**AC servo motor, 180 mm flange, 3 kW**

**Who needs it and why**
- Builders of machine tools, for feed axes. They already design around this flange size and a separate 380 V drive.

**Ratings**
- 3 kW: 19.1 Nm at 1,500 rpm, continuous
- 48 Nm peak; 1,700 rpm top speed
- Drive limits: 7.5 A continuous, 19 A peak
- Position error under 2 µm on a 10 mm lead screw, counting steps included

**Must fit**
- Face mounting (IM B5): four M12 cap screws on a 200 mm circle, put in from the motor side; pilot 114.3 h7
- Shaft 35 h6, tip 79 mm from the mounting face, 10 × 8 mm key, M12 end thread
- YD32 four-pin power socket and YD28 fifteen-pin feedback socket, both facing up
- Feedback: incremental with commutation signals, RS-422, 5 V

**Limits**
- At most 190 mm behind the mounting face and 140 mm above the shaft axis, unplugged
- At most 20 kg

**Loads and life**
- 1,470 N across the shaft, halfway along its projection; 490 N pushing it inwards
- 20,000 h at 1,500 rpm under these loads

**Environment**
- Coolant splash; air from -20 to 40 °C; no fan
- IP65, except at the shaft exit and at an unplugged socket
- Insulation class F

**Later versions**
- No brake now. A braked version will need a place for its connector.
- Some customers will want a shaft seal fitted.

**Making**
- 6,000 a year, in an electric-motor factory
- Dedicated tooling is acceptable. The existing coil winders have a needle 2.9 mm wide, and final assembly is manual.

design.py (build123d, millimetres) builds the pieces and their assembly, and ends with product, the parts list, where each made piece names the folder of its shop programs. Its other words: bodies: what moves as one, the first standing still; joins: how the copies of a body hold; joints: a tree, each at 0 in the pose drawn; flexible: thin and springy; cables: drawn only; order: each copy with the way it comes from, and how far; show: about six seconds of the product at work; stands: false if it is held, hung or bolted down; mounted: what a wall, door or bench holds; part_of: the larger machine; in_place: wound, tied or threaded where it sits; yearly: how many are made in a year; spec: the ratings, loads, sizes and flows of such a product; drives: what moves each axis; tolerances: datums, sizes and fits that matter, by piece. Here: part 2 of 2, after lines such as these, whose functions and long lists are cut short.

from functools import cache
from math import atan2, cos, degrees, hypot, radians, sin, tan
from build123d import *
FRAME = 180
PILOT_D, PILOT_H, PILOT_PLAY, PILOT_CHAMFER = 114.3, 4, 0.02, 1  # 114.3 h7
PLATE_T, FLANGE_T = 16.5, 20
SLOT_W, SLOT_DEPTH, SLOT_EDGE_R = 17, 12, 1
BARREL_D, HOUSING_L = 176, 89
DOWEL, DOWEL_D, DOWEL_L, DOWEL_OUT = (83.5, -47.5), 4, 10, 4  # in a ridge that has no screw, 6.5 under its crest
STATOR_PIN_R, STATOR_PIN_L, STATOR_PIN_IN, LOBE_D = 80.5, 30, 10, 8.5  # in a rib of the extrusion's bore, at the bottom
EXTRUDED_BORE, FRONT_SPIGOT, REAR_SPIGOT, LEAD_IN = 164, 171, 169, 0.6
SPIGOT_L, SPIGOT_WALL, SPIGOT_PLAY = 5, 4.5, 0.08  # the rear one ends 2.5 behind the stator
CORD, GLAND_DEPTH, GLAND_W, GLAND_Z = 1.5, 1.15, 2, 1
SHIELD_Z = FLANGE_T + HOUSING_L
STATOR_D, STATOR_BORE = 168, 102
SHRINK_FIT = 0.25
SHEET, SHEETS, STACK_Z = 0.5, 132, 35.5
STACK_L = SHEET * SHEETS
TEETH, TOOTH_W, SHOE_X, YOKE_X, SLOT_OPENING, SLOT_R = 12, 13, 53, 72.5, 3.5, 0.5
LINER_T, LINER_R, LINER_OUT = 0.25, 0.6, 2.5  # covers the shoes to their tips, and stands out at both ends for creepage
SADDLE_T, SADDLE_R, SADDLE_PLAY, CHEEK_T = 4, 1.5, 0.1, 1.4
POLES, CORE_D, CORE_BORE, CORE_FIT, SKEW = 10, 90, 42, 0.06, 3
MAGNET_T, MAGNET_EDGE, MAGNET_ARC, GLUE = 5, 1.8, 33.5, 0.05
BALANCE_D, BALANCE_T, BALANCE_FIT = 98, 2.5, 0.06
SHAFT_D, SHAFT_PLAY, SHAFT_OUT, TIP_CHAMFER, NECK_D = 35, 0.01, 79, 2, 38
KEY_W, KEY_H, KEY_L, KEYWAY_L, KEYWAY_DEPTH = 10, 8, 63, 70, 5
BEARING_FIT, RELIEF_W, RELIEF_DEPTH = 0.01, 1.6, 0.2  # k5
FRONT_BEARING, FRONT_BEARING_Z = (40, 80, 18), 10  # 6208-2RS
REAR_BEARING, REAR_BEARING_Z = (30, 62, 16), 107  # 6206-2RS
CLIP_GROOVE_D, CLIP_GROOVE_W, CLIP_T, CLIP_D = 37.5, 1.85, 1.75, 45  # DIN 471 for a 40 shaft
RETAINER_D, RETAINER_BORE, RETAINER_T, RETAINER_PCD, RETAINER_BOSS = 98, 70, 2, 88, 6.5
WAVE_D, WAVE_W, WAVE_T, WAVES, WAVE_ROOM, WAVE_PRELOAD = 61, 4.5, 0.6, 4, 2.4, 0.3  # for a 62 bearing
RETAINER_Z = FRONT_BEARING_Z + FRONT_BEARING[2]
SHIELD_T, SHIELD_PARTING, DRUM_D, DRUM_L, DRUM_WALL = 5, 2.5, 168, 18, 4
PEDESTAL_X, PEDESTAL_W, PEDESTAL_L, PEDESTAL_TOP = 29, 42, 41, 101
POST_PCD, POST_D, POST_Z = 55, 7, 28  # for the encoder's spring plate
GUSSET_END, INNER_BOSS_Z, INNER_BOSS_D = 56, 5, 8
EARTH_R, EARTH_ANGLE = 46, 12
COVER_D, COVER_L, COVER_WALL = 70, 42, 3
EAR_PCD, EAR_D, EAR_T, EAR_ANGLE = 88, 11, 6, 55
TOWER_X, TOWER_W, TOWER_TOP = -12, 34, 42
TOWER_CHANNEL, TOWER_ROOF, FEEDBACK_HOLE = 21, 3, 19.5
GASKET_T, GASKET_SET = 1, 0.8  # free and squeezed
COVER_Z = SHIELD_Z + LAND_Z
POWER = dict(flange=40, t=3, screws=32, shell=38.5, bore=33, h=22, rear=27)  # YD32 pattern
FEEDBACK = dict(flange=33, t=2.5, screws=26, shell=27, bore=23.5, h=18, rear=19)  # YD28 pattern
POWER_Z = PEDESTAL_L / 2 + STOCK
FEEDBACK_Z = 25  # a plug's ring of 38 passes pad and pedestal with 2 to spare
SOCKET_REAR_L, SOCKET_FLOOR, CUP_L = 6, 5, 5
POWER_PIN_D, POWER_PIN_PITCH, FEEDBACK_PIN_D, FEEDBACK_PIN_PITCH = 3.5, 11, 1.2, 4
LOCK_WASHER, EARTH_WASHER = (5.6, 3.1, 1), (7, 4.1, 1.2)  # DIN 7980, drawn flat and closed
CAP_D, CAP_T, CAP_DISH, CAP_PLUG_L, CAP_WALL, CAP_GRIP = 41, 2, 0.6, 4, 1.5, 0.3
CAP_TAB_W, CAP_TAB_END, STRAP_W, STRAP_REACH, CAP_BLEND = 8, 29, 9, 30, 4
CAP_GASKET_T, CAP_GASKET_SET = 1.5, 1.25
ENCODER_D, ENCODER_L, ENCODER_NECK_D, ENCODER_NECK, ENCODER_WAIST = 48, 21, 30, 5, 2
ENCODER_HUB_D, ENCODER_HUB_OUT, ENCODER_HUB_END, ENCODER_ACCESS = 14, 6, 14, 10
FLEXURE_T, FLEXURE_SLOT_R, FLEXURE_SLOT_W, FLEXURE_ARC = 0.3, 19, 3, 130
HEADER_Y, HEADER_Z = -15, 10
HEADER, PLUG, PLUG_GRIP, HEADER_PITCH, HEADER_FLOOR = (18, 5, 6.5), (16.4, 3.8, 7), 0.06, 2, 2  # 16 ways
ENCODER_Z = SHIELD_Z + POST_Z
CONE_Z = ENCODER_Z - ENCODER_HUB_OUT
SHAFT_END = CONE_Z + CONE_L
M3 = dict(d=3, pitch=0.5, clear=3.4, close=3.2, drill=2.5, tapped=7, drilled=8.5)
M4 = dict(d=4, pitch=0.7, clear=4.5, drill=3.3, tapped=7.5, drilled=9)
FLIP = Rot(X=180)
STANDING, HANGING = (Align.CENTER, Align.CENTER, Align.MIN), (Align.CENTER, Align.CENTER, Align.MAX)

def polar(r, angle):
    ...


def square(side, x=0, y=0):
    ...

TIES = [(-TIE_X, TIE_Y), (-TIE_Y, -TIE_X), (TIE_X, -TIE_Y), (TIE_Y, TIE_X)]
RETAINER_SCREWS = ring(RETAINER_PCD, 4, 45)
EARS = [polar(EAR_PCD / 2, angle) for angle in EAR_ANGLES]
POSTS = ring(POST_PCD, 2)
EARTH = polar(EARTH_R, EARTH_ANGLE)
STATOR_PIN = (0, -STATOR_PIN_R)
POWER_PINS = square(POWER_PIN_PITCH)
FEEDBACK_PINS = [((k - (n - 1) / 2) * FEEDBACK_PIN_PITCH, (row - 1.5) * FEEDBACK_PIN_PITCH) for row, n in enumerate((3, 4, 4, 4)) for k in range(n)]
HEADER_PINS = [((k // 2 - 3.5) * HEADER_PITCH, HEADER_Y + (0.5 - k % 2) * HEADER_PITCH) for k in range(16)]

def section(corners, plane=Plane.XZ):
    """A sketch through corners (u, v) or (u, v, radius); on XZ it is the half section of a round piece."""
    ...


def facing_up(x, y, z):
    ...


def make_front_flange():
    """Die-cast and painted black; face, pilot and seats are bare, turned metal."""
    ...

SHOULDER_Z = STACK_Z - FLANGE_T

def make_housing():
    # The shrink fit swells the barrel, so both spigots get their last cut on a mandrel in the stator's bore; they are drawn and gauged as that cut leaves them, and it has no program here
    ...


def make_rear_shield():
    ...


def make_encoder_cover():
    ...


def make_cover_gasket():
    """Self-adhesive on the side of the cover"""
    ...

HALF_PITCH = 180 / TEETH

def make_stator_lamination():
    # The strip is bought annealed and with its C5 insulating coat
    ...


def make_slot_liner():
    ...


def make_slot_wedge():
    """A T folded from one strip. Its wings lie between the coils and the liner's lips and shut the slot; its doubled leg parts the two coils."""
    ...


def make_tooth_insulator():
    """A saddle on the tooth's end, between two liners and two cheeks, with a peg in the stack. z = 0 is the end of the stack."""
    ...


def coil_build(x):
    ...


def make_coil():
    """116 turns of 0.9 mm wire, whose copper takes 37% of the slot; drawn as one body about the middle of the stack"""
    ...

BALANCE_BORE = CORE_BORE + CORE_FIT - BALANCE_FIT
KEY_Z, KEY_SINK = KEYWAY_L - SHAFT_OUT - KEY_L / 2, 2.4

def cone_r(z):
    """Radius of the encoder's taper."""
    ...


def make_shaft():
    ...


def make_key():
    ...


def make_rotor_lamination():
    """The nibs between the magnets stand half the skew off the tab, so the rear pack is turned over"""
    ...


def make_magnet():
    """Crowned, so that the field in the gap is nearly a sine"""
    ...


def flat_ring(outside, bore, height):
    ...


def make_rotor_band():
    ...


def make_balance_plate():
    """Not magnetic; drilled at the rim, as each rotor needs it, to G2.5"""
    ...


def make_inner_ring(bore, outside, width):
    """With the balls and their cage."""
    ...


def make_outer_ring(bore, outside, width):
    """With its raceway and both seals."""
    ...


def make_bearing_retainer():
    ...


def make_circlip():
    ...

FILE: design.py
def make_wave_spring():
    """Open at one place. Free, it is 4.3 high; drawn only WAVE_PRELOAD into the ring that it presses"""
    swing, steps = (WAVE_ROOM + WAVE_PRELOAD - WAVE_T) / 2, 12 * WAVES
    with BuildPart() as spring:
        for k in range(steps):
            angle = 360 * k / steps
            z = WAVE_T / 2 + swing * (1 + sin(radians(WAVES * angle)))
            with BuildSketch(Plane((*polar((WAVE_D - WAVE_W) / 2, angle), z), x_dir=(*polar(1, angle), 0), z_dir=(*polar(1, angle + 90), 0))):
                Rectangle(WAVE_W, WAVE_T)
        loft()
    return spring.part


def make_o_ring(bore):
    with BuildPart() as seal:
        Torus((bore + CORD) / 2, CORD / 2)
    return seal.part


# ---------------------------------------------------------------- encoder
def make_encoder_body():
    """The fixed part: case, header, and the spring plate that keeps it from turning and lets it follow the shaft."""
    r, neck, bore = ENCODER_D / 2, ENCODER_NECK_D / 2, ENCODER_HUB_D / 2 + 0.05
    with BuildPart() as body:
        with BuildSketch():
            Circle(r)
            SlotCenterToCenter(POST_PCD, POST_D)
            with Locations(POSTS):
                Circle(M3["close"] / 2, mode=Mode.SUBTRACT)
            with PolarLocations(0, len(POSTS)):
                SlotArc(Edge.make_circle(FLEXURE_SLOT_R, start_angle=-FLEXURE_ARC / 2, end_angle=FLEXURE_ARC / 2), FLEXURE_SLOT_W, mode=Mode.SUBTRACT)
            Circle(neck - 1, mode=Mode.SUBTRACT)
        extrude(amount=FLEXURE_T)
        revolve(section([(bore, -ENCODER_NECK), (neck, -ENCODER_NECK), (neck, ENCODER_WAIST), (r, ENCODER_WAIST), (r, ENCODER_L, 1), (ENCODER_ACCESS / 2, ENCODER_L),
                         (ENCODER_ACCESS / 2, ENCODER_HUB_END + 0.5), (bore, ENCODER_HUB_END + 0.5)]), Axis.Z)
        with Locations((0, HEADER_Y + HEADER[1], HEADER_Z)):
            Box(ENCODER_D, ENCODER_D, ENCODER_L, align=(Align.CENTER, Align.MAX, Align.MIN), mode=Mode.SUBTRACT)
        with Locations((0, HEADER_Y, HEADER_Z)):
            Box(*HEADER, align=STANDING)
        with Locations((0, HEADER_Y, HEADER_Z + HEADER_FLOOR)):
            Box(*PLUG, align=STANDING, mode=Mode.SUBTRACT)
            with Locations((0, PLUG[1] / 2)):
                Box(4, 2, PLUG[2], align=STANDING, mode=Mode.SUBTRACT)
    return body.part


def make_encoder_hub():
    """The turning part, which carries the disc; the centre screw draws it onto the shaft's taper."""
    r, floor = ENCODER_HUB_D / 2, SHAFT_END + 1
    with BuildPart() as hub:
        revolve(section([(cone_r(CONE_Z) + 0.3, -ENCODER_HUB_OUT), (r, -ENCODER_HUB_OUT), (r, ENCODER_HUB_END), (M4["clear"] / 2, ENCODER_HUB_END), (M4["clear"] / 2, floor - ENCODER_Z),
                         (cone_r(floor), floor - ENCODER_Z), (cone_r(CONE_Z + 0.3), 0.3 - ENCODER_HUB_OUT)]), Axis.Z)
    return hub.part


def make_harness_plug():
    with BuildPart() as plug:
        Box(PLUG[0] + PLUG_GRIP, *PLUG[1:], align=STANDING)
        with Locations((0, PLUG[1] / 2)):
            Box(3.8, 1.2, PLUG[2], align=STANDING)
    return plug.part


# ---------------------------------------------------------------- sockets and cap
def make_socket(size, pins, pin_d):
    """Shell and insert of a flange socket; z = 0 is the underside of its flange."""
    with BuildPart() as socket:
        with BuildSketch():
            RectangleRounded(size["flange"], size["flange"], 3.5)
            with Locations(square(size["screws"])):
                Circle(M3["clear"] / 2, mode=Mode.SUBTRACT)
        extrude(amount=size["t"])
        fillet(socket.faces().sort_by(Axis.Z)[-1].outer_wire().edges(), 0.6)
        shell, bore, h = size["shell"] / 2, size["bore"] / 2, size["h"]
        revolve(section([(0, -SOCKET_REAR_L), (size["rear"] / 2, -SOCKET_REAR_L), (size["rear"] / 2, 0), (shell, 0), (shell, h, 0.6), (bore, h, 0.4), (bore, SOCKET_FLOOR), (0, SOCKET_FLOOR)]), Axis.Z)
        with Locations((0, -bore, SOCKET_FLOOR)):
            Box(2.5, 2.4, h - SOCKET_FLOOR - CAP_PLUG_L - 1, align=STANDING)  # key for the plug
        with Locations(pins):
            Hole(pin_d / 2)
    return socket.part


def make_contact(size, d):
    """A pin with a solder cup at its inner end, caught in the insert between cup and collar."""
    cup, foot = d / 2 + 0.4, -SOCKET_REAR_L - CUP_L
    tip = size["h"] - (CAP_PLUG_L + 1 if size is POWER else 2)
    with BuildPart() as pin:
        revolve(section([(0, foot), (cup, foot), (cup, -SOCKET_REAR_L), (d / 2, -SOCKET_REAR_L), (d / 2, SOCKET_FLOOR), (cup, SOCKET_FLOOR), (d / 2, SOCKET_FLOOR + 1),
                         (d / 2, tip, 0.45 * d), (0, tip)]), Axis.Z)
    return pin.part


def gasket_outline(size, opening):
    with BuildSketch() as sketch:
        RectangleRounded(size["flange"], size["flange"], 3.5)
        Circle(opening / 2, mode=Mode.SUBTRACT)
        with Locations(square(size["screws"])):
            Circle(M3["close"] / 2, mode=Mode.SUBTRACT)
    return sketch.sketch


def make_socket_gasket():
    with BuildPart() as gasket:
        extrude(gasket_outline(FEEDBACK, FEEDBACK_HOLE), GASKET_T)
    return gasket.part


CAP_Z = CAP_GASKET_SET + POWER["h"]
CAP_PLUG_R = POWER["bore"] / 2 + CAP_GRIP
CAP_OPENING = 2 * (CAP_PLUG_R - CAP_WALL) + 0.4


def make_dust_cap():
    """A lid that plugs the power socket, tied by its strap to the gasket under that socket."""
    top, r, root = CAP_Z + CAP_T, CAP_D / 2, -POWER["flange"] / 2
    with BuildSketch(Plane.XZ) as strap:
        with Locations((root, top / 2)):
            Ellipse(STRAP_REACH + root, top / 2)
            Ellipse(STRAP_REACH + root - CAP_WALL, top / 2 - CAP_WALL, mode=Mode.SUBTRACT)
            Rectangle(CAP_D, CAP_D, align=(Align.MIN, Align.CENTER), mode=Mode.SUBTRACT)
    with BuildSketch() as plan:
        Circle(r)
        with Locations((CAP_TAB_END - CAP_TAB_W, 0)):
            SlotOverall(2 * CAP_TAB_W, CAP_TAB_W)
        Rectangle(STRAP_REACH + 1, STRAP_W, align=(Align.MAX, Align.CENTER))
        fillet([v for v in plan.vertices() if abs(hypot(v.X, v.Y) - r) < 0.01], CAP_BLEND)
    with BuildPart() as cap:
        # The strap flares into lid and gasket, and the tab into the lid
        extrude(strap.sketch, STRAP_W, both=True)
        with BuildSketch(Plane.XY.offset(top - CAP_WALL)):
            with Locations((root, 0)):
                Rectangle(CAP_TAB_END - root, CAP_D, align=(Align.MIN, Align.CENTER))
            Circle(r - 1, mode=Mode.SUBTRACT)
        extrude(amount=CAP_WALL)
        extrude(plan.sketch, top, mode=Mode.INTERSECT)
        extrude(gasket_outline(POWER, CAP_OPENING), CAP_GASKET_T)
        inside, dish = CAP_PLUG_R - CAP_WALL, top - CAP_DISH
        revolve(section([(0, CAP_Z), (inside, CAP_Z), (inside, CAP_Z - CAP_PLUG_L), (CAP_PLUG_R - 0.6, CAP_Z - CAP_PLUG_L), (CAP_PLUG_R, CAP_Z - CAP_PLUG_L + 1), (CAP_PLUG_R, CAP_Z), (r, CAP_Z), (r, top),
                         (r - 3, top), (r - 3.5, dish), (r - 5.5, dish), (r - 6, top - CAP_DISH / 3), (0, top - CAP_DISH / 3)]), Axis.Z)
    return cap.part


# ---------------------------------------------------------------- standard parts
def make_screw(d, length, kind):
    """ISO 4762 cap, ISO 7380 button or ISO 7045 pan head."""
    head, height, drive = {("cap", 8): (13, 8, 6), ("cap", 4): (7, 4, 3), ("button", 3): (5.7, 1.65, 2), ("pan", 4): (8, 3.1, 4.4), ("pan", 3): (5.6, 2.4, 3)}[kind, d]
    crown = [(head / 2, height, 0.09 * d)] if kind == "cap" else [(head / 2, 0.35), (0.36 * head, 0.72 * height, 0.4 * d), (0.21 * head, height)] if kind == "button" else [(head / 2, height, 0.55 * height)]
    with BuildPart() as screw:
        revolve(section([(0, -length), (0.42 * d, -length), (d / 2, 0.08 * d - length), (d / 2, 0), (head / 2, 0), *crown, (0, height)]), Axis.Z)
        with BuildSketch(Plane.XY.offset(height)):
            if kind == "pan":
                Rectangle(drive, 0.22 * d)
                Rectangle(0.22 * d, drive)
            else:
                RegularPolygon(drive / 2, 6, major_radius=False)
        extrude(amount=-0.55 * height, mode=Mode.SUBTRACT)
    return screw.part


def make_dowel(length):
    with BuildPart() as dowel:
        Cylinder(DOWEL_D / 2, length, align=STANDING)
        chamfer(dowel.edges().filter_by(GeomType.CIRCLE), 0.4)
    return dowel.part


LUG_T, LUG_L, LUG_BARREL = 0.8, 12, 3.9  # DIN 46234 4-2.5
SPLICE_D, SPLICE_L = 6, 14


def make_earth_lug():
    with BuildPart() as lug:
        with BuildSketch():
            Circle(4)
            Rectangle(LUG_L - 3, LUG_BARREL - 0.5, align=(Align.MIN, Align.CENTER))
            Circle(4.3 / 2, mode=Mode.SUBTRACT)
        extrude(amount=LUG_T)
        with BuildSketch(Plane.YZ.offset(LUG_L)):
            with Locations((0, LUG_BARREL / 2 + 0.1)):
                Circle(LUG_BARREL / 2)
        extrude(amount=-5)
    return lug.part


def make_star_splice():
    with BuildPart() as splice:
        Box(SPLICE_D, SPLICE_L, SPLICE_D - 2, align=STANDING)
        fillet(splice.edges().filter_by(Axis.Y), 1)
    return splice.part


# ---------------------------------------------------------------- places
MOTOR = Plane((0, 0, FRAME / 2), x_dir=(0, 1, 0), z_dir=(1, 0, 0)).location
STACK_END = STACK_Z + STACK_L
TOOTH_ANGLES = [360 * k / TEETH for k in range(TEETH)]


def at(z, x=0, y=0, turn=0):
    return MOTOR * Location((x, y, z), (0, 0, turn))


POWER_SEAT = MOTOR * facing_up(PEDESTAL_X, PEDESTAL_TOP, SHIELD_Z + POWER_Z).location
POWER_AT = POWER_SEAT * Pos(Z=CAP_GASKET_SET)
FEEDBACK_SEAT = MOTOR * facing_up(TOWER_X, TOWER_TOP, COVER_Z + FEEDBACK_Z).location
FEEDBACK_AT = FEEDBACK_SEAT * Pos(Z=GASKET_SET)
SOCKET_SCREWS = [seat * Pos(x, y, size["t"]) for seat, size in ((POWER_AT, POWER), (FEEDBACK_AT, FEEDBACK)) for x, y in square(size["screws"])]
ENCODER_SCREWS = [at(ENCODER_Z + FLEXURE_T, x, y) for x, y in POSTS]
LUG_AT = at(SHIELD_Z + INNER_BOSS_Z, *EARTH, EARTH_ANGLE + 90) * FLIP
PLUG_Z = ENCODER_Z + HEADER_Z + HEADER_FLOOR
GLAND = GLAND_Z + GLAND_W / 2
SQUEEZE = (GASKET_T - GASKET_SET) / 2

KEY_AT = at(KEY_Z, SHAFT_D / 2 - KEYWAY_DEPTH) * Rot(Y=90)
TURNED_OVER = Pos(Z=SHEET) * FLIP
MAGNET_PLACES = [(STACK_Z + row * (STACK_L / 2 + GLUE), 360 * k / POLES + (0.5 - row) * SKEW) for row in (0, 1) for k in range(POLES)]
COIL_TOP = STACK_END + SADDLE_T
SPLICE_R, SPLICE_ANGLES = 58.5, (90, 270)
SPLICE_PLACES = [at(0, turn=angle) * Location((SPLICE_R, 0, COIL_TOP + coil_build(SPLICE_R)), (0, -HALF_PITCH, 0)) for angle in SPLICE_ANGLES]

if __name__ == "__main__":
    stator_sheet, rotor_sheet, insulator, liner, coil, magnet = make_stator_lamination(), make_rotor_lamination(), make_tooth_insulator(), make_slot_liner(), make_coil(), make_magnet()
    wedge, splice = make_slot_wedge(), make_star_splice()
    balance_plate, dowel, washer = make_balance_plate(), make_dowel(DOWEL_L), flat_ring(*LOCK_WASHER)
    power_pin, feedback_pin = make_contact(POWER, POWER_PIN_D), make_contact(FEEDBACK, FEEDBACK_PIN_D)
    case_screw, cover_screw, retainer_screw = make_screw(8, 25, "cap"), make_screw(4, 12, "cap"), make_screw(3, 10, "button")
    socket_screw, encoder_screw = make_screw(3, 10, "pan"), make_screw(3, 6, "pan")
    assembly = Compound(children=[
        at(FLANGE_T) * make_housing(),  # Housing-1
        at(0) * make_front_flange(),  # Front flange-1
        at(SHIELD_Z) * make_rear_shield(),  # Rear shield-1
        at(COVER_Z) * make_encoder_cover(),  # Encoder cover-1
        at(COVER_Z - SQUEEZE) * make_cover_gasket(),  # Cover gasket-1
        at(FLANGE_T - GLAND) * make_o_ring(FRONT_SPIGOT - 2 * GLAND_DEPTH),  # Front O-ring-1
        at(SHIELD_Z - GLAND) * make_o_ring(REAR_SPIGOT - 2 * GLAND_DEPTH),  # Rear O-ring-1
        *[at(z, *DOWEL) * dowel for z in (FLANGE_T - DOWEL_OUT, SHIELD_Z + DOWEL_OUT - DOWEL_L)],  # Dowel
        at(STACK_Z + STATOR_PIN_IN - STATOR_PIN_L, *STATOR_PIN) * make_dowel(STATOR_PIN_L),  # Stator pin-1
        *[at(SLOT_DEPTH, x, y) * FLIP * case_screw for x, y in TIES],  # Front screw
        *[at(SHIELD_Z + SHIELD_T, x, y) * case_screw for x, y in TIES],  # Rear screw
        *[at(COVER_Z + EAR_T, x, y) * cover_screw for x, y in EARS],  # Cover screw
        *[at(STACK_Z + k * SHEET) * stator_sheet for k in range(SHEETS)],  # Stator lamination
        *[at(STACK_Z - LINER_OUT, turn=a + HALF_PITCH) * liner for a in TOOTH_ANGLES],  # Slot liner
        *[place * insulator for place in [at(STACK_Z, turn=a) * FLIP for a in TOOTH_ANGLES] + [at(STACK_END, turn=a) for a in TOOTH_ANGLES]],  # Tooth insulator
        *[at(STACK_Z + STACK_L / 2, turn=a) * coil for a in TOOTH_ANGLES],  # Coil
        *[at(STACK_Z - LINER_OUT, turn=a + HALF_PITCH) * wedge for a in TOOTH_ANGLES],  # Slot wedge
        *[place * splice for place in SPLICE_PLACES],  # Star splice
        at(0) * make_shaft(),  # Shaft-1
        KEY_AT * make_key(),  # Key-1
        KEY_AT * Pos(Z=KEY_H - KEY_SINK) * make_screw(3, 10, "button"),  # Key screw-1
        *[at(STACK_Z + k * SHEET) * (Location() if k < SHEETS / 2 else TURNED_OVER) * rotor_sheet for k in range(SHEETS)],  # Rotor lamination
        *[place * balance_plate for place in (at(STACK_Z - BALANCE_T), at(STACK_END))],  # Balance plate
        *[at(z, turn=angle) * magnet for z, angle in MAGNET_PLACES],  # Magnet
        at(STACK_Z) * make_rotor_band(),  # Rotor band-1
        at(FRONT_BEARING_Z) * make_inner_ring(*FRONT_BEARING),  # Front bearing inner ring-1
        at(FRONT_BEARING_Z) * make_outer_ring(*FRONT_BEARING),  # Front bearing outer ring-1
        at(REAR_BEARING_Z) * make_inner_ring(*REAR_BEARING),  # Rear bearing inner ring-1
        at(REAR_BEARING_Z) * make_outer_ring(*REAR_BEARING),  # Rear bearing outer ring-1
        at(RETAINER_Z) * make_bearing_retainer(),  # Bearing retainer-1
        *[at(RETAINER_Z + RETAINER_T, x, y) * retainer_screw for x, y in RETAINER_SCREWS],  # Retainer screw
        at(FRONT_BEARING_Z - CLIP_T, turn=180) * make_circlip(),  # Circlip-1
        at(REAR_BEARING_Z + REAR_BEARING[2] - WAVE_PRELOAD) * make_wave_spring(),  # Wave spring-1
        at(ENCODER_Z) * make_encoder_body(),  # Encoder body-1
        at(ENCODER_Z) * make_encoder_hub(),  # Encoder hub-1
        at(ENCODER_Z + ENCODER_HUB_END) * make_screw(4, 16, "cap"),  # Centre screw-1
        *[place * Pos(Z=LOCK_WASHER[2]) * encoder_screw for place in ENCODER_SCREWS],  # Encoder screw
        at(PLUG_Z, 0, HEADER_Y) * make_harness_plug(),  # Harness plug-1
        POWER_AT * make_socket(POWER, POWER_PINS, POWER_PIN_D),  # Power socket-1
        *[POWER_AT * Pos(x, y) * power_pin for x, y in POWER_PINS],  # Power contact
        POWER_SEAT * make_dust_cap(),  # Dust cap-1
        FEEDBACK_AT * make_socket(FEEDBACK, FEEDBACK_PINS, FEEDBACK_PIN_D),  # Feedback socket-1
        *[FEEDBACK_AT * Pos(x, y) * feedback_pin for x, y in FEEDBACK_PINS],  # Feedback contact
        FEEDBACK_SEAT * Pos(Z=-SQUEEZE) * make_socket_gasket(),  # Socket gasket-1
        *[place * washer for place in SOCKET_SCREWS + ENCODER_SCREWS],  # Lock washer
        *[place * Pos(Z=LOCK_WASHER[2]) * socket_screw for place in SOCKET_SCREWS],  # Socket screw
        LUG_AT * make_earth_lug(),  # Earth lug-1
        LUG_AT * Pos(Z=LUG_T) * flat_ring(*EARTH_WASHER),  # Earth washer-1
        LUG_AT * Pos(Z=LUG_T + EARTH_WASHER[2]) * make_screw(4, 8, "pan"),  # Earth screw-1
    ])


# ---------------------------------------------------------------- wiring
def stop(point, way=None):
    """A place on a cable, and its direction there, from the motor's own coordinates."""
    x, y, z = point
    return ["case", [z, x, y + FRAME / 2]] + ([[way[2], way[0], way[1]]] if way else [])


def round_stop(r, angle, z, sense, rise=0):
    """A place on a cable that runs round the stator, in the sense +1 or -1."""
    return stop((*polar(r, angle), z), (*polar(sense, angle + 90), rise))


def coil_end(tooth, side, sense, rise, r):
    """Where a coil's wire comes up, on the side +1 or -1 of its tooth."""
    return round_stop(r, TOOTH_ANGLES[tooth] + 5 * side, COIL_TOP + coil_build(r) + 0.5, sense, rise)


def sweep_round(r, start, end, z):
    steps = max(round(abs(end - start) / 25), 1)
    return [round_stop(r, start + (end - start) * k / steps, z, 1 if end > start else -1) for k in range(steps + 1)]


def power_cup(pin):
    x, y = POWER_PINS[pin]
    return PEDESTAL_X + x, PEDESTAL_TOP + CAP_GASKET_SET - SOCKET_REAR_L - CUP_L, SHIELD_Z + POWER_Z - y


def feedback_cup(pin):
    x, y = FEEDBACK_PINS[pin]
    return TOWER_X + x, TOWER_TOP + GASKET_SET - SOCKET_REAR_L - CUP_L, COVER_Z + FEEDBACK_Z - y


# Each phase has two paths in parallel, in opposite halves of the stator, and each half its own star point.
# One path from the lead to the star point: the tooth, and the side of it on which the current goes in. The other lies opposite and is reversed.
# Neighbouring teeth are 150 electrical degrees apart, so neighbours are reversed; U, V, W turn the shaft anticlockwise, seen from the load.
PHASES = {"U": [(5, -1), (4, 1)], "V": [(3, 1), (2, -1)], "W": [(1, -1), (0, 1)]}
PATHS = [PHASES, {phase: [(tooth + TEETH // 2, -side) for tooth, side in coils] for phase, coils in PHASES.items()}]
LINK_R = {"U": 71.6, "V": 67, "W": 69.3}
START_R = {"U": 71.6, "V": 64.5, "W": 69.3}  # where lead, link and coil are joined
HOP_R, LINK_Z, LEAD_Z = 64.5, COIL_TOP + 12.5, COIL_TOP + 14.8
LOOP_R, LOOP_X, LOOP_Z, LOOP_TOP, LOOP_PITCH = 11, PEDESTAL_X + 1.5, SHIELD_Z + POWER_Z + 2, 76.5, 12.5  # slack in the pedestal, to lift the socket out for soldering
DOWN = (0, -1, 0)


def winding_links():
    """Sleeved ends of the coils' wire: a link from each lead to the opposite path, a hop inside each path, and three tails to each star point."""
    links = []
    for phase, r in LINK_R.items():
        (near, near_in), (far, far_in) = (half[phase][0] for half in PATHS)
        links.append([coil_end(near, near_in, 1, 0.35, START_R[phase]), *sweep_round(r, TOOTH_ANGLES[near] + 20, TOOTH_ANGLES[far] - 20, LINK_Z), coil_end(far, far_in, 1, -0.35, r)])
    top, inner, outer = COIL_TOP + coil_build(SPLICE_R) + 2, SPLICE_R - 1.3, SPLICE_R + 1.3
    reach = degrees(SPLICE_L / 2 / SPLICE_R)
    for half, star in zip(PATHS, SPLICE_ANGLES):
        links += [[coil_end(first, -into, -1, 0.35, HOP_R), coil_end(second, side, -1, -0.35, HOP_R)] for (first, into), (second, side) in half.values()]
        (u, u_in), (v, v_in), (w, w_in) = (coils[-1] for coils in half.values())
        links.append([coil_end(u, -u_in, -1, 0.35, SPLICE_R), round_stop(SPLICE_R, star + reach, top, -1)])
        links.append([coil_end(v, -v_in, 1, 0.35, inner), round_stop(inner, star - reach, top, 1)])
        links.append([coil_end(w, -w_in, 1, 0.35, outer), *sweep_round(outer, star - 70, star - 25, top + 0.5), round_stop(outer, star - reach, top, 1)])
    return [{"d": 1.8, "finish": "white plastic", "through": link} for link in links]


def slack_loop(pin, leaves_at):
    """From a solder cup down the pedestal in a helix, to the angle where the lead leaves it."""
    def on_loop(r, angle, y, heading, fall, centre=(LOOP_X, LOOP_Z)):
        (dx, dz), (tx, tz) = polar(r, angle), polar(1, heading)
        return stop((centre[0] + dx, y, centre[1] + dz), (tx, -fall, tz))

    x, y = POWER_PINS[pin]
    joins_at = degrees(atan2(-y, x)) % 360 + 135
    between = ((PEDESTAL_X + LOOP_X) / 2, (SHIELD_Z + POWER_Z + LOOP_Z) / 2)
    lead_in = on_loop(LOOP_R - 2, joins_at - 100, LOOP_TOP + 5.5, joins_at - 25, 0.8, between)
    turns = range(0, round(leaves_at - joins_at) + 1, 45)
    return [stop(power_cup(pin), DOWN), lead_in, *[on_loop(LOOP_R, joins_at + a, LOOP_TOP - LOOP_PITCH * a / 360, joins_at + a + 90, LOOP_PITCH / radians(360) / LOOP_R) for a in turns]]


def power_leads():
    """1.5 mm2 in FEP, coloured by phase and soldered to the keyed socket. Pin 1 earth, 2 U, 3 V, 4 W."""
    along = polar(1, EARTH_ANGLE + 90)
    barrel = (EARTH[0] + LUG_L * along[0], EARTH[1] + LUG_L * along[1], SHIELD_Z + INNER_BOSS_Z - LUG_BARREL / 2)
    mouth = LOOP_X - LOOP_R - 8
    ways = {
        "#3f9b35 plastic": [*slack_loop(1, 630), stop((41, 52, LEAD_Z), (0.2, -1, 0)), stop((42, 32, LEAD_Z - 5.5), (0, -1, -0.4)), stop(barrel, (-along[0], -along[1], 0))],
        "red plastic": [*slack_loop(2, 540), stop((mouth, 67, LEAD_Z), (-1, 0, 0)), *sweep_round(68, 100, 125, LEAD_Z), coil_end(*PHASES["U"][0], 1, -0.5, START_R["U"])],
        "black plastic": [*slack_loop(3, 540), stop((mouth, 63.5, LEAD_Z), (-1, 0, 0)), coil_end(*PHASES["V"][0], 1, -0.8, START_R["V"])],
        "blue plastic": [*slack_loop(0, 630), stop((50, 49, LEAD_Z), (0.35, -1, 0)), coil_end(*PHASES["W"][0], -1, -0.6, START_R["W"])],
    }
    return [{"d": 2.2, "finish": finish, "through": way} for finish, way in ways.items()]


# Place and heading along the harness; its S gives 70 of slack, to lift the cover and pull the plug
HARNESS_WAY = [(14, -12, 30), (21, 2, 90), (19, 15, 120), (12, 19, 180), (4, 11, 270), (2, 2, 240), (-6, -3, 180), (TOWER_X, 6, 90), (TOWER_X, 18, 90)]
HARNESS_Z, HARNESS_PITCH = PLUG_Z + PLUG[2] + 7, 1.15


def harness():
    colours = ["grey", "red", "black", "blue", "blue", "green", "green", "yellow", "yellow", "brown", "brown", "orange", "orange", "white", "white"]
    cups, wires = sorted(map(feedback_cup, range(len(FEEDBACK_PINS))), key=lambda cup: (-cup[2], cup[0])), []
    for k, (colour, (x, y), cup) in enumerate(zip(colours, HEADER_PINS, cups)):
        aside, up = (1.5 - k % 4) * HARNESS_PITCH, (1.5 - k // 4) * HARNESS_PITCH
        bundle = [stop((u + polar(aside, heading + 90)[0], v + polar(aside, heading + 90)[1], HARNESS_Z + up), (*polar(1, heading), 0)) for u, v, heading in HARNESS_WAY]
        # Wires for the two front rows of cups run forward over the encoder's case
        over = [stop((cup[0], ENCODER_D / 2 + 2.4 + up, ENCODER_Z + ENCODER_L - 1), (0, 0, -1))] if cup[2] < COVER_Z + FEEDBACK_Z else []
        wires.append({"d": 1, "finish": f"{colour} plastic", "through": [stop((x, y, PLUG_Z + PLUG[2]), (0, 0, 1)), *bundle, *over, stop(cup, (0, 1, 0))]})
    return wires


# ---------------------------------------------------------------- product
def copies(name, count, first=1):
    return [f"{name}-{k}" for k in range(first, first + count)]


def put(names, way, travel):
    return {"put": [names] if isinstance(names, str) else names, "from": way, "travel": travel}


def limits(d, z, size, nominal=None):
    """The band of the round face of diameter d at z: an ISO fit, or the deviations from its nominal size."""
    return {"at": [0, 0, z], "d": d, "size": size if isinstance(size, str) else [round((nominal or d) + deviation - d, 3) for deviation in size]}


FRONT, REAR, FAR, UP = [-1, 0, 0], [1, 0, 0], [0, 1, 0], [0, 0, 1]
STATOR_SHEETS, ROTOR_SHEETS = copies("Stator lamination", SHEETS), copies("Rotor lamination", SHEETS)

COILS, LINERS, INSULATORS, MAGNETS = copies("Coil", TEETH), copies("Slot liner", TEETH), copies("Tooth insulator", 2 * TEETH), copies("Magnet", 2 * POLES)
WEDGES, ROTOR_PACKS = copies("Slot wedge", TEETH), {"front pack": ROTOR_SHEETS[:SHEETS // 2], "rear pack": ROTOR_SHEETS[SHEETS // 2:]}
POWER_UNIT, FEEDBACK_UNIT = ["Power socket-1", *copies("Power contact", 4)], ["Feedback socket-1", *copies("Feedback contact", 15)]
FRONT_BEARING_NAME, REAR_BEARING_NAME = "deep groove ball bearing 6208-2RS, 40 x 80 x 18", "deep groove ball bearing 6206-2RS, 30 x 62 x 16"
POWER_NAME, FEEDBACK_NAME = "flange socket YD32, 4 pins, 500 V 25 A", "flange socket YD28, 15 pins, 250 V 5 A"
ENCODER_NAME = "optical servo encoder 48 mm, 2500 lines with 10-pole U V W, 1 arc minute, RS-422, 5 V 0.25 A, -20 to 115 C, 9 mm taper bore, spring plate"
BLACK = "black paint"

product = {
    "name": "180 mm flange AC servo motor, 3 kW",
    "yearly": 6000,
    "pieces": {
        "Housing": {"folder": "housing", "material": "aluminium 6063-T6", "finish": BLACK},
        "Front flange": {"folder": "front_flange", "material": "aluminium A380", "finish": BLACK},  # face, pilot and seats are bare metal
        "Rear shield": {"folder": "rear_shield", "material": "aluminium A380", "finish": BLACK},
        "Encoder cover": {"folder": "encoder_cover", "material": "aluminium A380", "finish": BLACK},
        "Shaft": {"folder": "shaft", "material": "alloy steel 42CrMo4", "finish": "steel"},
        "Stator lamination": {"folder": "stator_lamination", "material": "electrical steel M400-50A", "finish": "steel"},
        "Rotor lamination": {"folder": "rotor_lamination", "material": "electrical steel M400-50A", "finish": "steel"},
        "Tooth insulator": {"folder": "tooth_insulator", "material": "PPS-GF40", "finish": "#e8dfc0 plastic"},
        "Balance plate": {"folder": "balance_plate", "material": "stainless steel 304", "finish": "steel"},
        "Bearing retainer": {"folder": "bearing_retainer", "material": "structural steel S355", "finish": "zinc steel"},
        "Dust cap": {"folder": "dust_cap", "material": "rubber NBR", "finish": "black rubber"},
        "Cover gasket": {"folder": "cover_gasket", "material": "rubber NBR", "finish": "black rubber"},
        "Socket gasket": {"folder": "socket_gasket", "material": "rubber NBR", "finish": "black rubber"},
        "Slot liner": {"bought": "aramid slot paper 0.25 mm, class H", "material": "aramid paper", "finish": "#efe6c8 plastic", "grams": 1.5, "flexible": True},  # bought on the roll; the inserter cuts and creases it
        "Slot wedge": {"bought": "T-folded slot wedge of aramid paper 0.5 mm, class H, cut to 71", "material": "aramid paper", "finish": "#efe6c8 plastic", "grams": 1.7},
        "Coil": {"bought": "enamelled copper wire 0.9 mm, class 180: 116 turns of a 380 V 7.5 A motor winding", "material": "copper", "finish": "copper", "grams": 138},  # with its varnish
        "Magnet": {"bought": "sintered NdFeB arc magnet N42SH, 27 x 33 x 5, nickel plated", "material": "NdFeB", "finish": "nickel", "grams": 27},
        "Rotor band": {"bought": "aramid banding tape 0.25 mm, wound on in epoxy", "material": "aramid fabric", "finish": "#d8b545 plastic", "grams": 7, "flexible": True},  # limp as it is wound, stiff once cured
        "Star splice": {"bought": "insulated crimp splice 2.5 mm2, 24 A, 155 C", "material": "copper", "finish": "white plastic", "grams": 2},
        "Front bearing inner ring": {"bought": FRONT_BEARING_NAME, "material": "bearing steel 100Cr6", "finish": "steel", "grams": 200},
        "Front bearing outer ring": {"bought": FRONT_BEARING_NAME, "material": "bearing steel 100Cr6", "finish": "steel", "grams": 170},
        "Rear bearing inner ring": {"bought": REAR_BEARING_NAME, "material": "bearing steel 100Cr6", "finish": "steel", "grams": 105},
        "Rear bearing outer ring": {"bought": REAR_BEARING_NAME, "material": "bearing steel 100Cr6", "finish": "steel", "grams": 95},
        "Circlip": {"bought": "circlip DIN 471 40 x 1.75", "material": "spring steel", "finish": "blackened steel", "grams": 6, "flexible": True},
        "Wave spring": {"bought": "bearing preload wave spring 61 x 52 x 0.6, 4 waves, free height 4.3, 160 N at 2.4", "material": "spring steel", "finish": "blackened steel", "grams": 4, "flexible": True},
        "Key": {"bought": "parallel key DIN 6885 C 10 x 8 x 63", "material": "steel C45", "finish": "steel", "grams": 37},
        "Key screw": {"bought": "ISO7380 M3x10"},
        "Encoder body": {"bought": ENCODER_NAME, "material": "aluminium", "finish": "dark grey plastic", "grams": 85},
        "Encoder hub": {"bought": ENCODER_NAME, "material": "stainless steel 303", "finish": "steel", "grams": 20},
        "Harness plug": {"bought": "keyed plug, 16 ways at 2 mm pitch, 3 A, 125 C", "material": "PBT-GF30", "finish": "white plastic", "grams": 1},
        "Power socket": {"bought": POWER_NAME, "material": "zinc", "finish": BLACK, "grams": 60},
        "Power contact": {"bought": POWER_NAME, "material": "brass", "finish": "silver", "grams": 2.5},
        "Feedback socket": {"bought": FEEDBACK_NAME, "material": "zinc", "finish": BLACK, "grams": 30},
        "Feedback contact": {"bought": FEEDBACK_NAME, "material": "brass", "finish": "silver", "grams": 0.3},
        "Earth lug": {"bought": "ring terminal DIN 46234 4-2.5", "material": "copper", "finish": "tin", "grams": 1},
        "Front O-ring": {"bought": "ORING 168x1.5"},
        "Rear O-ring": {"bought": "ORING 166x1.5"},
        "Dowel": {"bought": "ISO2338 4x10"},
        "Stator pin": {"bought": "ISO2338 4x30"},
        # Every screw that has no lock washer goes in with medium thread locker, which the joins leave out
        "Front screw": {"bought": "ISO4762 M8x25", "finish": "nickel"},
        "Rear screw": {"bought": "ISO4762 M8x25", "finish": "nickel"},
        "Cover screw": {"bought": "ISO4762 M4x12", "finish": "nickel"},
        "Retainer screw": {"bought": "ISO7380 M3x10"},
        "Centre screw": {"bought": "ISO4762 M4x16"},
        "Encoder screw": {"bought": "ISO7045 M3x6"},
        "Socket screw": {"bought": "ISO7045 M3x10", "finish": "nickel"},
        "Earth screw": {"bought": "ISO7045 M4x8"},
        "Earth washer": {"bought": "spring lock washer DIN 7980 4", "material": "spring steel", "finish": "zinc steel", "grams": 0.2},
        "Lock washer": {"bought": "spring lock washer DIN 7980 3", "material": "spring steel", "finish": "nickel", "grams": 0.1},
    },
    # A bearing's balls and cage are drawn with its inner ring and turn with it
    "bodies": {
        "case": ["Housing-1"],
        "rotor": ["Shaft-1", "Key-1", "Key screw-1", *ROTOR_SHEETS, *copies("Balance plate", 2), *MAGNETS, "Rotor band-1", "Front bearing inner ring-1", "Rear bearing inner ring-1", "Circlip-1", "Encoder hub-1", "Centre screw-1"],
    },
    "joins": [
        *[[a, b, "weld"] for a, b in zip(STATOR_SHEETS, STATOR_SHEETS[1:])],  # laser seams in the six grooves
        *[[sheet, "Housing-1", "press"] for sheet in STATOR_SHEETS],  # shrunk on at 150 C, where it has 0.25 of play; the pin only sets the angle
        *[[COILS[k % TEETH], insulator, "tie"] for k, insulator in enumerate(INSULATORS)],
        *[[coil, liner, "glue"] for coil, liner in zip(COILS, LINERS)],  # the impregnating varnish
        *[[wedge, liner, "glue"] for wedge, liner in zip(WEDGES, LINERS)],  # the same varnish
        *[[splice, COILS[angle * TEETH // 360], "glue"] for splice, angle in zip(copies("Star splice", 2), SPLICE_ANGLES)],  # tied on, then set in the varnish
        *[[a, b, "weld"] for pack in ROTOR_PACKS.values() for a, b in zip(pack, pack[1:])],  # laser seams in the five grooves
        *[[piece, "Shaft-1", "press"] for piece in [*ROTOR_SHEETS, *copies("Balance plate", 2), "Front bearing inner ring-1", "Rear bearing inner ring-1"]],  # the sheets' tabs lie in the shaft's groove
        *[[magnet, ROTOR_SHEETS[(1 + 2 * (k // POLES)) * SHEETS // 4], "glue"] for k, magnet in enumerate(MAGNETS)],  # each is bonded to all 66 sheets under it
        *[["Rotor band-1", magnet, "tie"] for magnet in MAGNETS],
        ["Cover gasket-1", "Encoder cover-1", "glue"],
        *[[dowel, "Housing-1", "press"] for dowel in [*copies("Dowel", 2), "Stator pin-1"]],
        ["Harness plug-1", "Encoder body-1", "press"],  # a friction lock that a hand undoes
    ],
    # The fits that grip, and the two faces that the machine takes; all else keeps its process's usual band
    "tolerances": {
        "Housing": {"features": [limits(STATOR_D, SHOULDER_Z + STACK_L / 2, "H7"), limits(REAR_SPIGOT, HOUSING_L - SPIGOT_L / 2, "H7")]},
        "Stator lamination": {"features": [limits(STATOR_D + SHRINK_FIT, SHEET / 2, (-0.06, 0.06))]},
        "Rotor lamination": {"features": [limits(CORE_BORE, SHEET / 2, (-0.035, 0.04))]},
        "Balance plate": {"features": [limits(BALANCE_BORE, BALANCE_T / 2, "H7")]},
        "Front flange": {"features": [limits(PILOT_D - PILOT_PLAY, -PILOT_H / 2, (-0.035, 0), PILOT_D)]},  # h7
        "Shaft": {"features": [
            limits(SHAFT_D - SHAFT_PLAY, -SHAFT_OUT / 2, (-0.016, 0), SHAFT_D),  # h6
            limits(FRONT_BEARING[0] + BEARING_FIT, FRONT_BEARING_Z + FRONT_BEARING[2] / 2, (0.002, 0.013), FRONT_BEARING[0]),  # k5
            limits(REAR_BEARING[0] + BEARING_FIT, REAR_BEARING_Z + REAR_BEARING[2] / 2, (0.002, 0.011), REAR_BEARING[0]),  # k5
            limits(CORE_BORE + CORE_FIT, STACK_Z + STACK_L / 2, "js6")]},
    },
    "joints": [{"name": "shaft", "type": "hinge", "on": "case", "moves": "rotor", "at": [0, 0, FRAME / 2], "axis": FRONT}],
    # The winding has 1.26 ohm between lines and gives back 180 V at 1000 rpm; hot, it gives the rated torque within 7.5 A and the peak at 19 A.
    # Its heat leaves through housing and flange.
    "drives": [{"joint": "shaft", "by": ["Coil-1", "Magnet-1"], "rated": 19.1, "peak": 48, "speed": 1700 * 6, "brake": False}],
    # Rails, both from the drive in its cabinet, which also has the stop circuit (safe torque-off):
    #   U, V, W: 380 V class, 7.5 A rated, 19 A peak. Power socket (25 A), three 1.5 mm2 leads, two paths of two coils a phase, two star splices.
    #   The drive limits the current and trips on overload. Leads and links are tied to the insulators; the ties aren't drawn
    #   Earth: power socket, green 1.5 mm2 lead, ring lug under a screw of its own in the rear shield; bare seats and lock washers earth the rest.
    #   +5 V, 0.25 A: feedback socket, red and black wires of the harness, encoder.
    #   Encoder: A, B (2500 lines), Z and U, V, W go back as six RS-422 pairs of the harness; the grey wire takes the screen to its case.
    "cables": [*power_leads(), *winding_links(), *harness()],
    "order": [
        {"group": "housing", "steps": [
            {"put": ["Housing-1"]},
            put("Stator pin-1", FRONT, 35)]},
        {"group": "stator", "steps": [
            {"put": [STATOR_SHEETS[0]]},
            *[put(sheet, REAR, 5) for sheet in STATOR_SHEETS[1:]],
            put(LINERS, REAR, 75),
            put(INSULATORS[:TEETH], FRONT, 10),
            put(INSULATORS[TEETH:], REAR, 10),
            {"put": COILS, "in_place": "wound"},
            put(WEDGES, REAR, 90),
            put(copies("Star splice", 2), REAR, 15),
            put("@housing", FRONT, 100),  # hot; its pin finds the notch before it grips
            put("Front O-ring-1", FRONT, 10),
            put("Dowel-1", FRONT, 15),
            put("Dowel-2", REAR, 15)]},
        *[{"group": name, "steps": [{"put": [pack[0]]}, *[put(sheet, REAR, 5) for sheet in pack[1:]]]} for name, pack in ROTOR_PACKS.items()],
        {"group": "rotor", "steps": [
            {"put": ["Shaft-1"]},
            put("Balance plate-1", REAR, 110),
            *[put(f"@{name}", REAR, 110) for name in ROTOR_PACKS],  # each at 180 C, in one stroke
            put("Balance plate-2", REAR, 45),
            *[put(magnet, [0, *polar(1, angle)], 10) for magnet, (_, angle) in zip(MAGNETS, MAGNET_PLACES)],
            {"put": ["Rotor band-1"], "in_place": "wound"},
            put(["Rear bearing outer ring-1", "Rear bearing inner ring-1"], REAR, 40)]},  # with the shaft's collar on the anvil
        {"group": "shield", "steps": [
            {"put": ["Rear shield-1"]},
            put("Earth lug-1", FRONT, 20),
            put("Earth washer-1", FRONT, 20),
            put("Earth screw-1", FRONT, 25),
            put("Wave spring-1", FRONT, 30),
            put("Rear O-ring-1", FRONT, 12)]},
        {"group": "cover", "steps": [
            {"put": ["Encoder cover-1"]},
            put("Cover gasket-1", FRONT, 5),
            put("Socket gasket-1", UP, 10),
            put(FEEDBACK_UNIT, UP, 20),
            put(copies("Lock washer", 4, 5), UP, 20),
            put(copies("Socket screw", 4, 5), UP, 30)]},
        {"put": ["Front flange-1"]},
        put(["Front bearing outer ring-1", "Front bearing inner ring-1"], REAR, 25),
        put("Bearing retainer-1", REAR, 10),
        put(copies("Retainer screw", 4), REAR, 15),
        put("@rotor", REAR, 120),
        put("Circlip-1", FRONT, 95),
        put("@stator", REAR, 130),
        put(copies("Front screw", 4), FRONT, 45),
        put("@shield", REAR, 45),  # the leads are drawn up the pedestal first, and kept taut as it closes
        put(copies("Rear screw", 4), REAR, 60),
        put("Dust cap-1", UP, 10),  # its lid hangs aside on the strap until the socket is screwed on
        put(POWER_UNIT, UP, 45),  # with the four leads soldered on and sleeved
        put(copies("Lock washer", 4), UP, 30),
        put(copies("Socket screw", 4), UP, 35),
        put(["Encoder body-1", "Encoder hub-1"], REAR, 20),
        put(copies("Lock washer", 2, 9), REAR, 30),
        put(copies("Encoder screw", 2), REAR, 30),
        put("Centre screw-1", REAR, 30),  # tightened once the hub's zero is turned to the rotor's field
        put("Harness plug-1", REAR, 15),
        put("@cover", REAR, 45),
        put(copies("Cover screw", 4), REAR, 50),
        put("Key-1", FAR, 10),
        put("Key screw-1", FAR, 15),
    ],
    "show": [{"move": {"shaft": 90}, "seconds": 0.8}, {"move": {"shaft": 180}, "seconds": 0.8}, {"move": {"shaft": 1080}, "seconds": 2.4, "steady": True}, {"move": {"shaft": 0}, "seconds": 2}],
    "stands": False,
    "mounted": ["Front flange-1"],
    "part_of": "machine tool feed axis",
    "spec": {
        "grams": 17200,
        "size": [SHAFT_OUT + COVER_Z + COVER_L, FRAME, None],
        "mates": [["Front flange-1", "PCD 200"], ["Shaft-1", "M12"]],
        "volts": 380,
        "ip": 65,  # except at the shaft's exit and at a socket without its plug
        "loads": [{"on": "Shaft-1", "newtons": 1470, "way": [0, 0, -1], "at": [-SHAFT_OUT / 2, 0, FRAME / 2]}, {"on": "Shaft-1", "newtons": 490, "way": REAR, "at": [-SHAFT_OUT, 0, FRAME / 2]},
                  {"joint": "shaft", "newton_metres": 48}],
    },
}
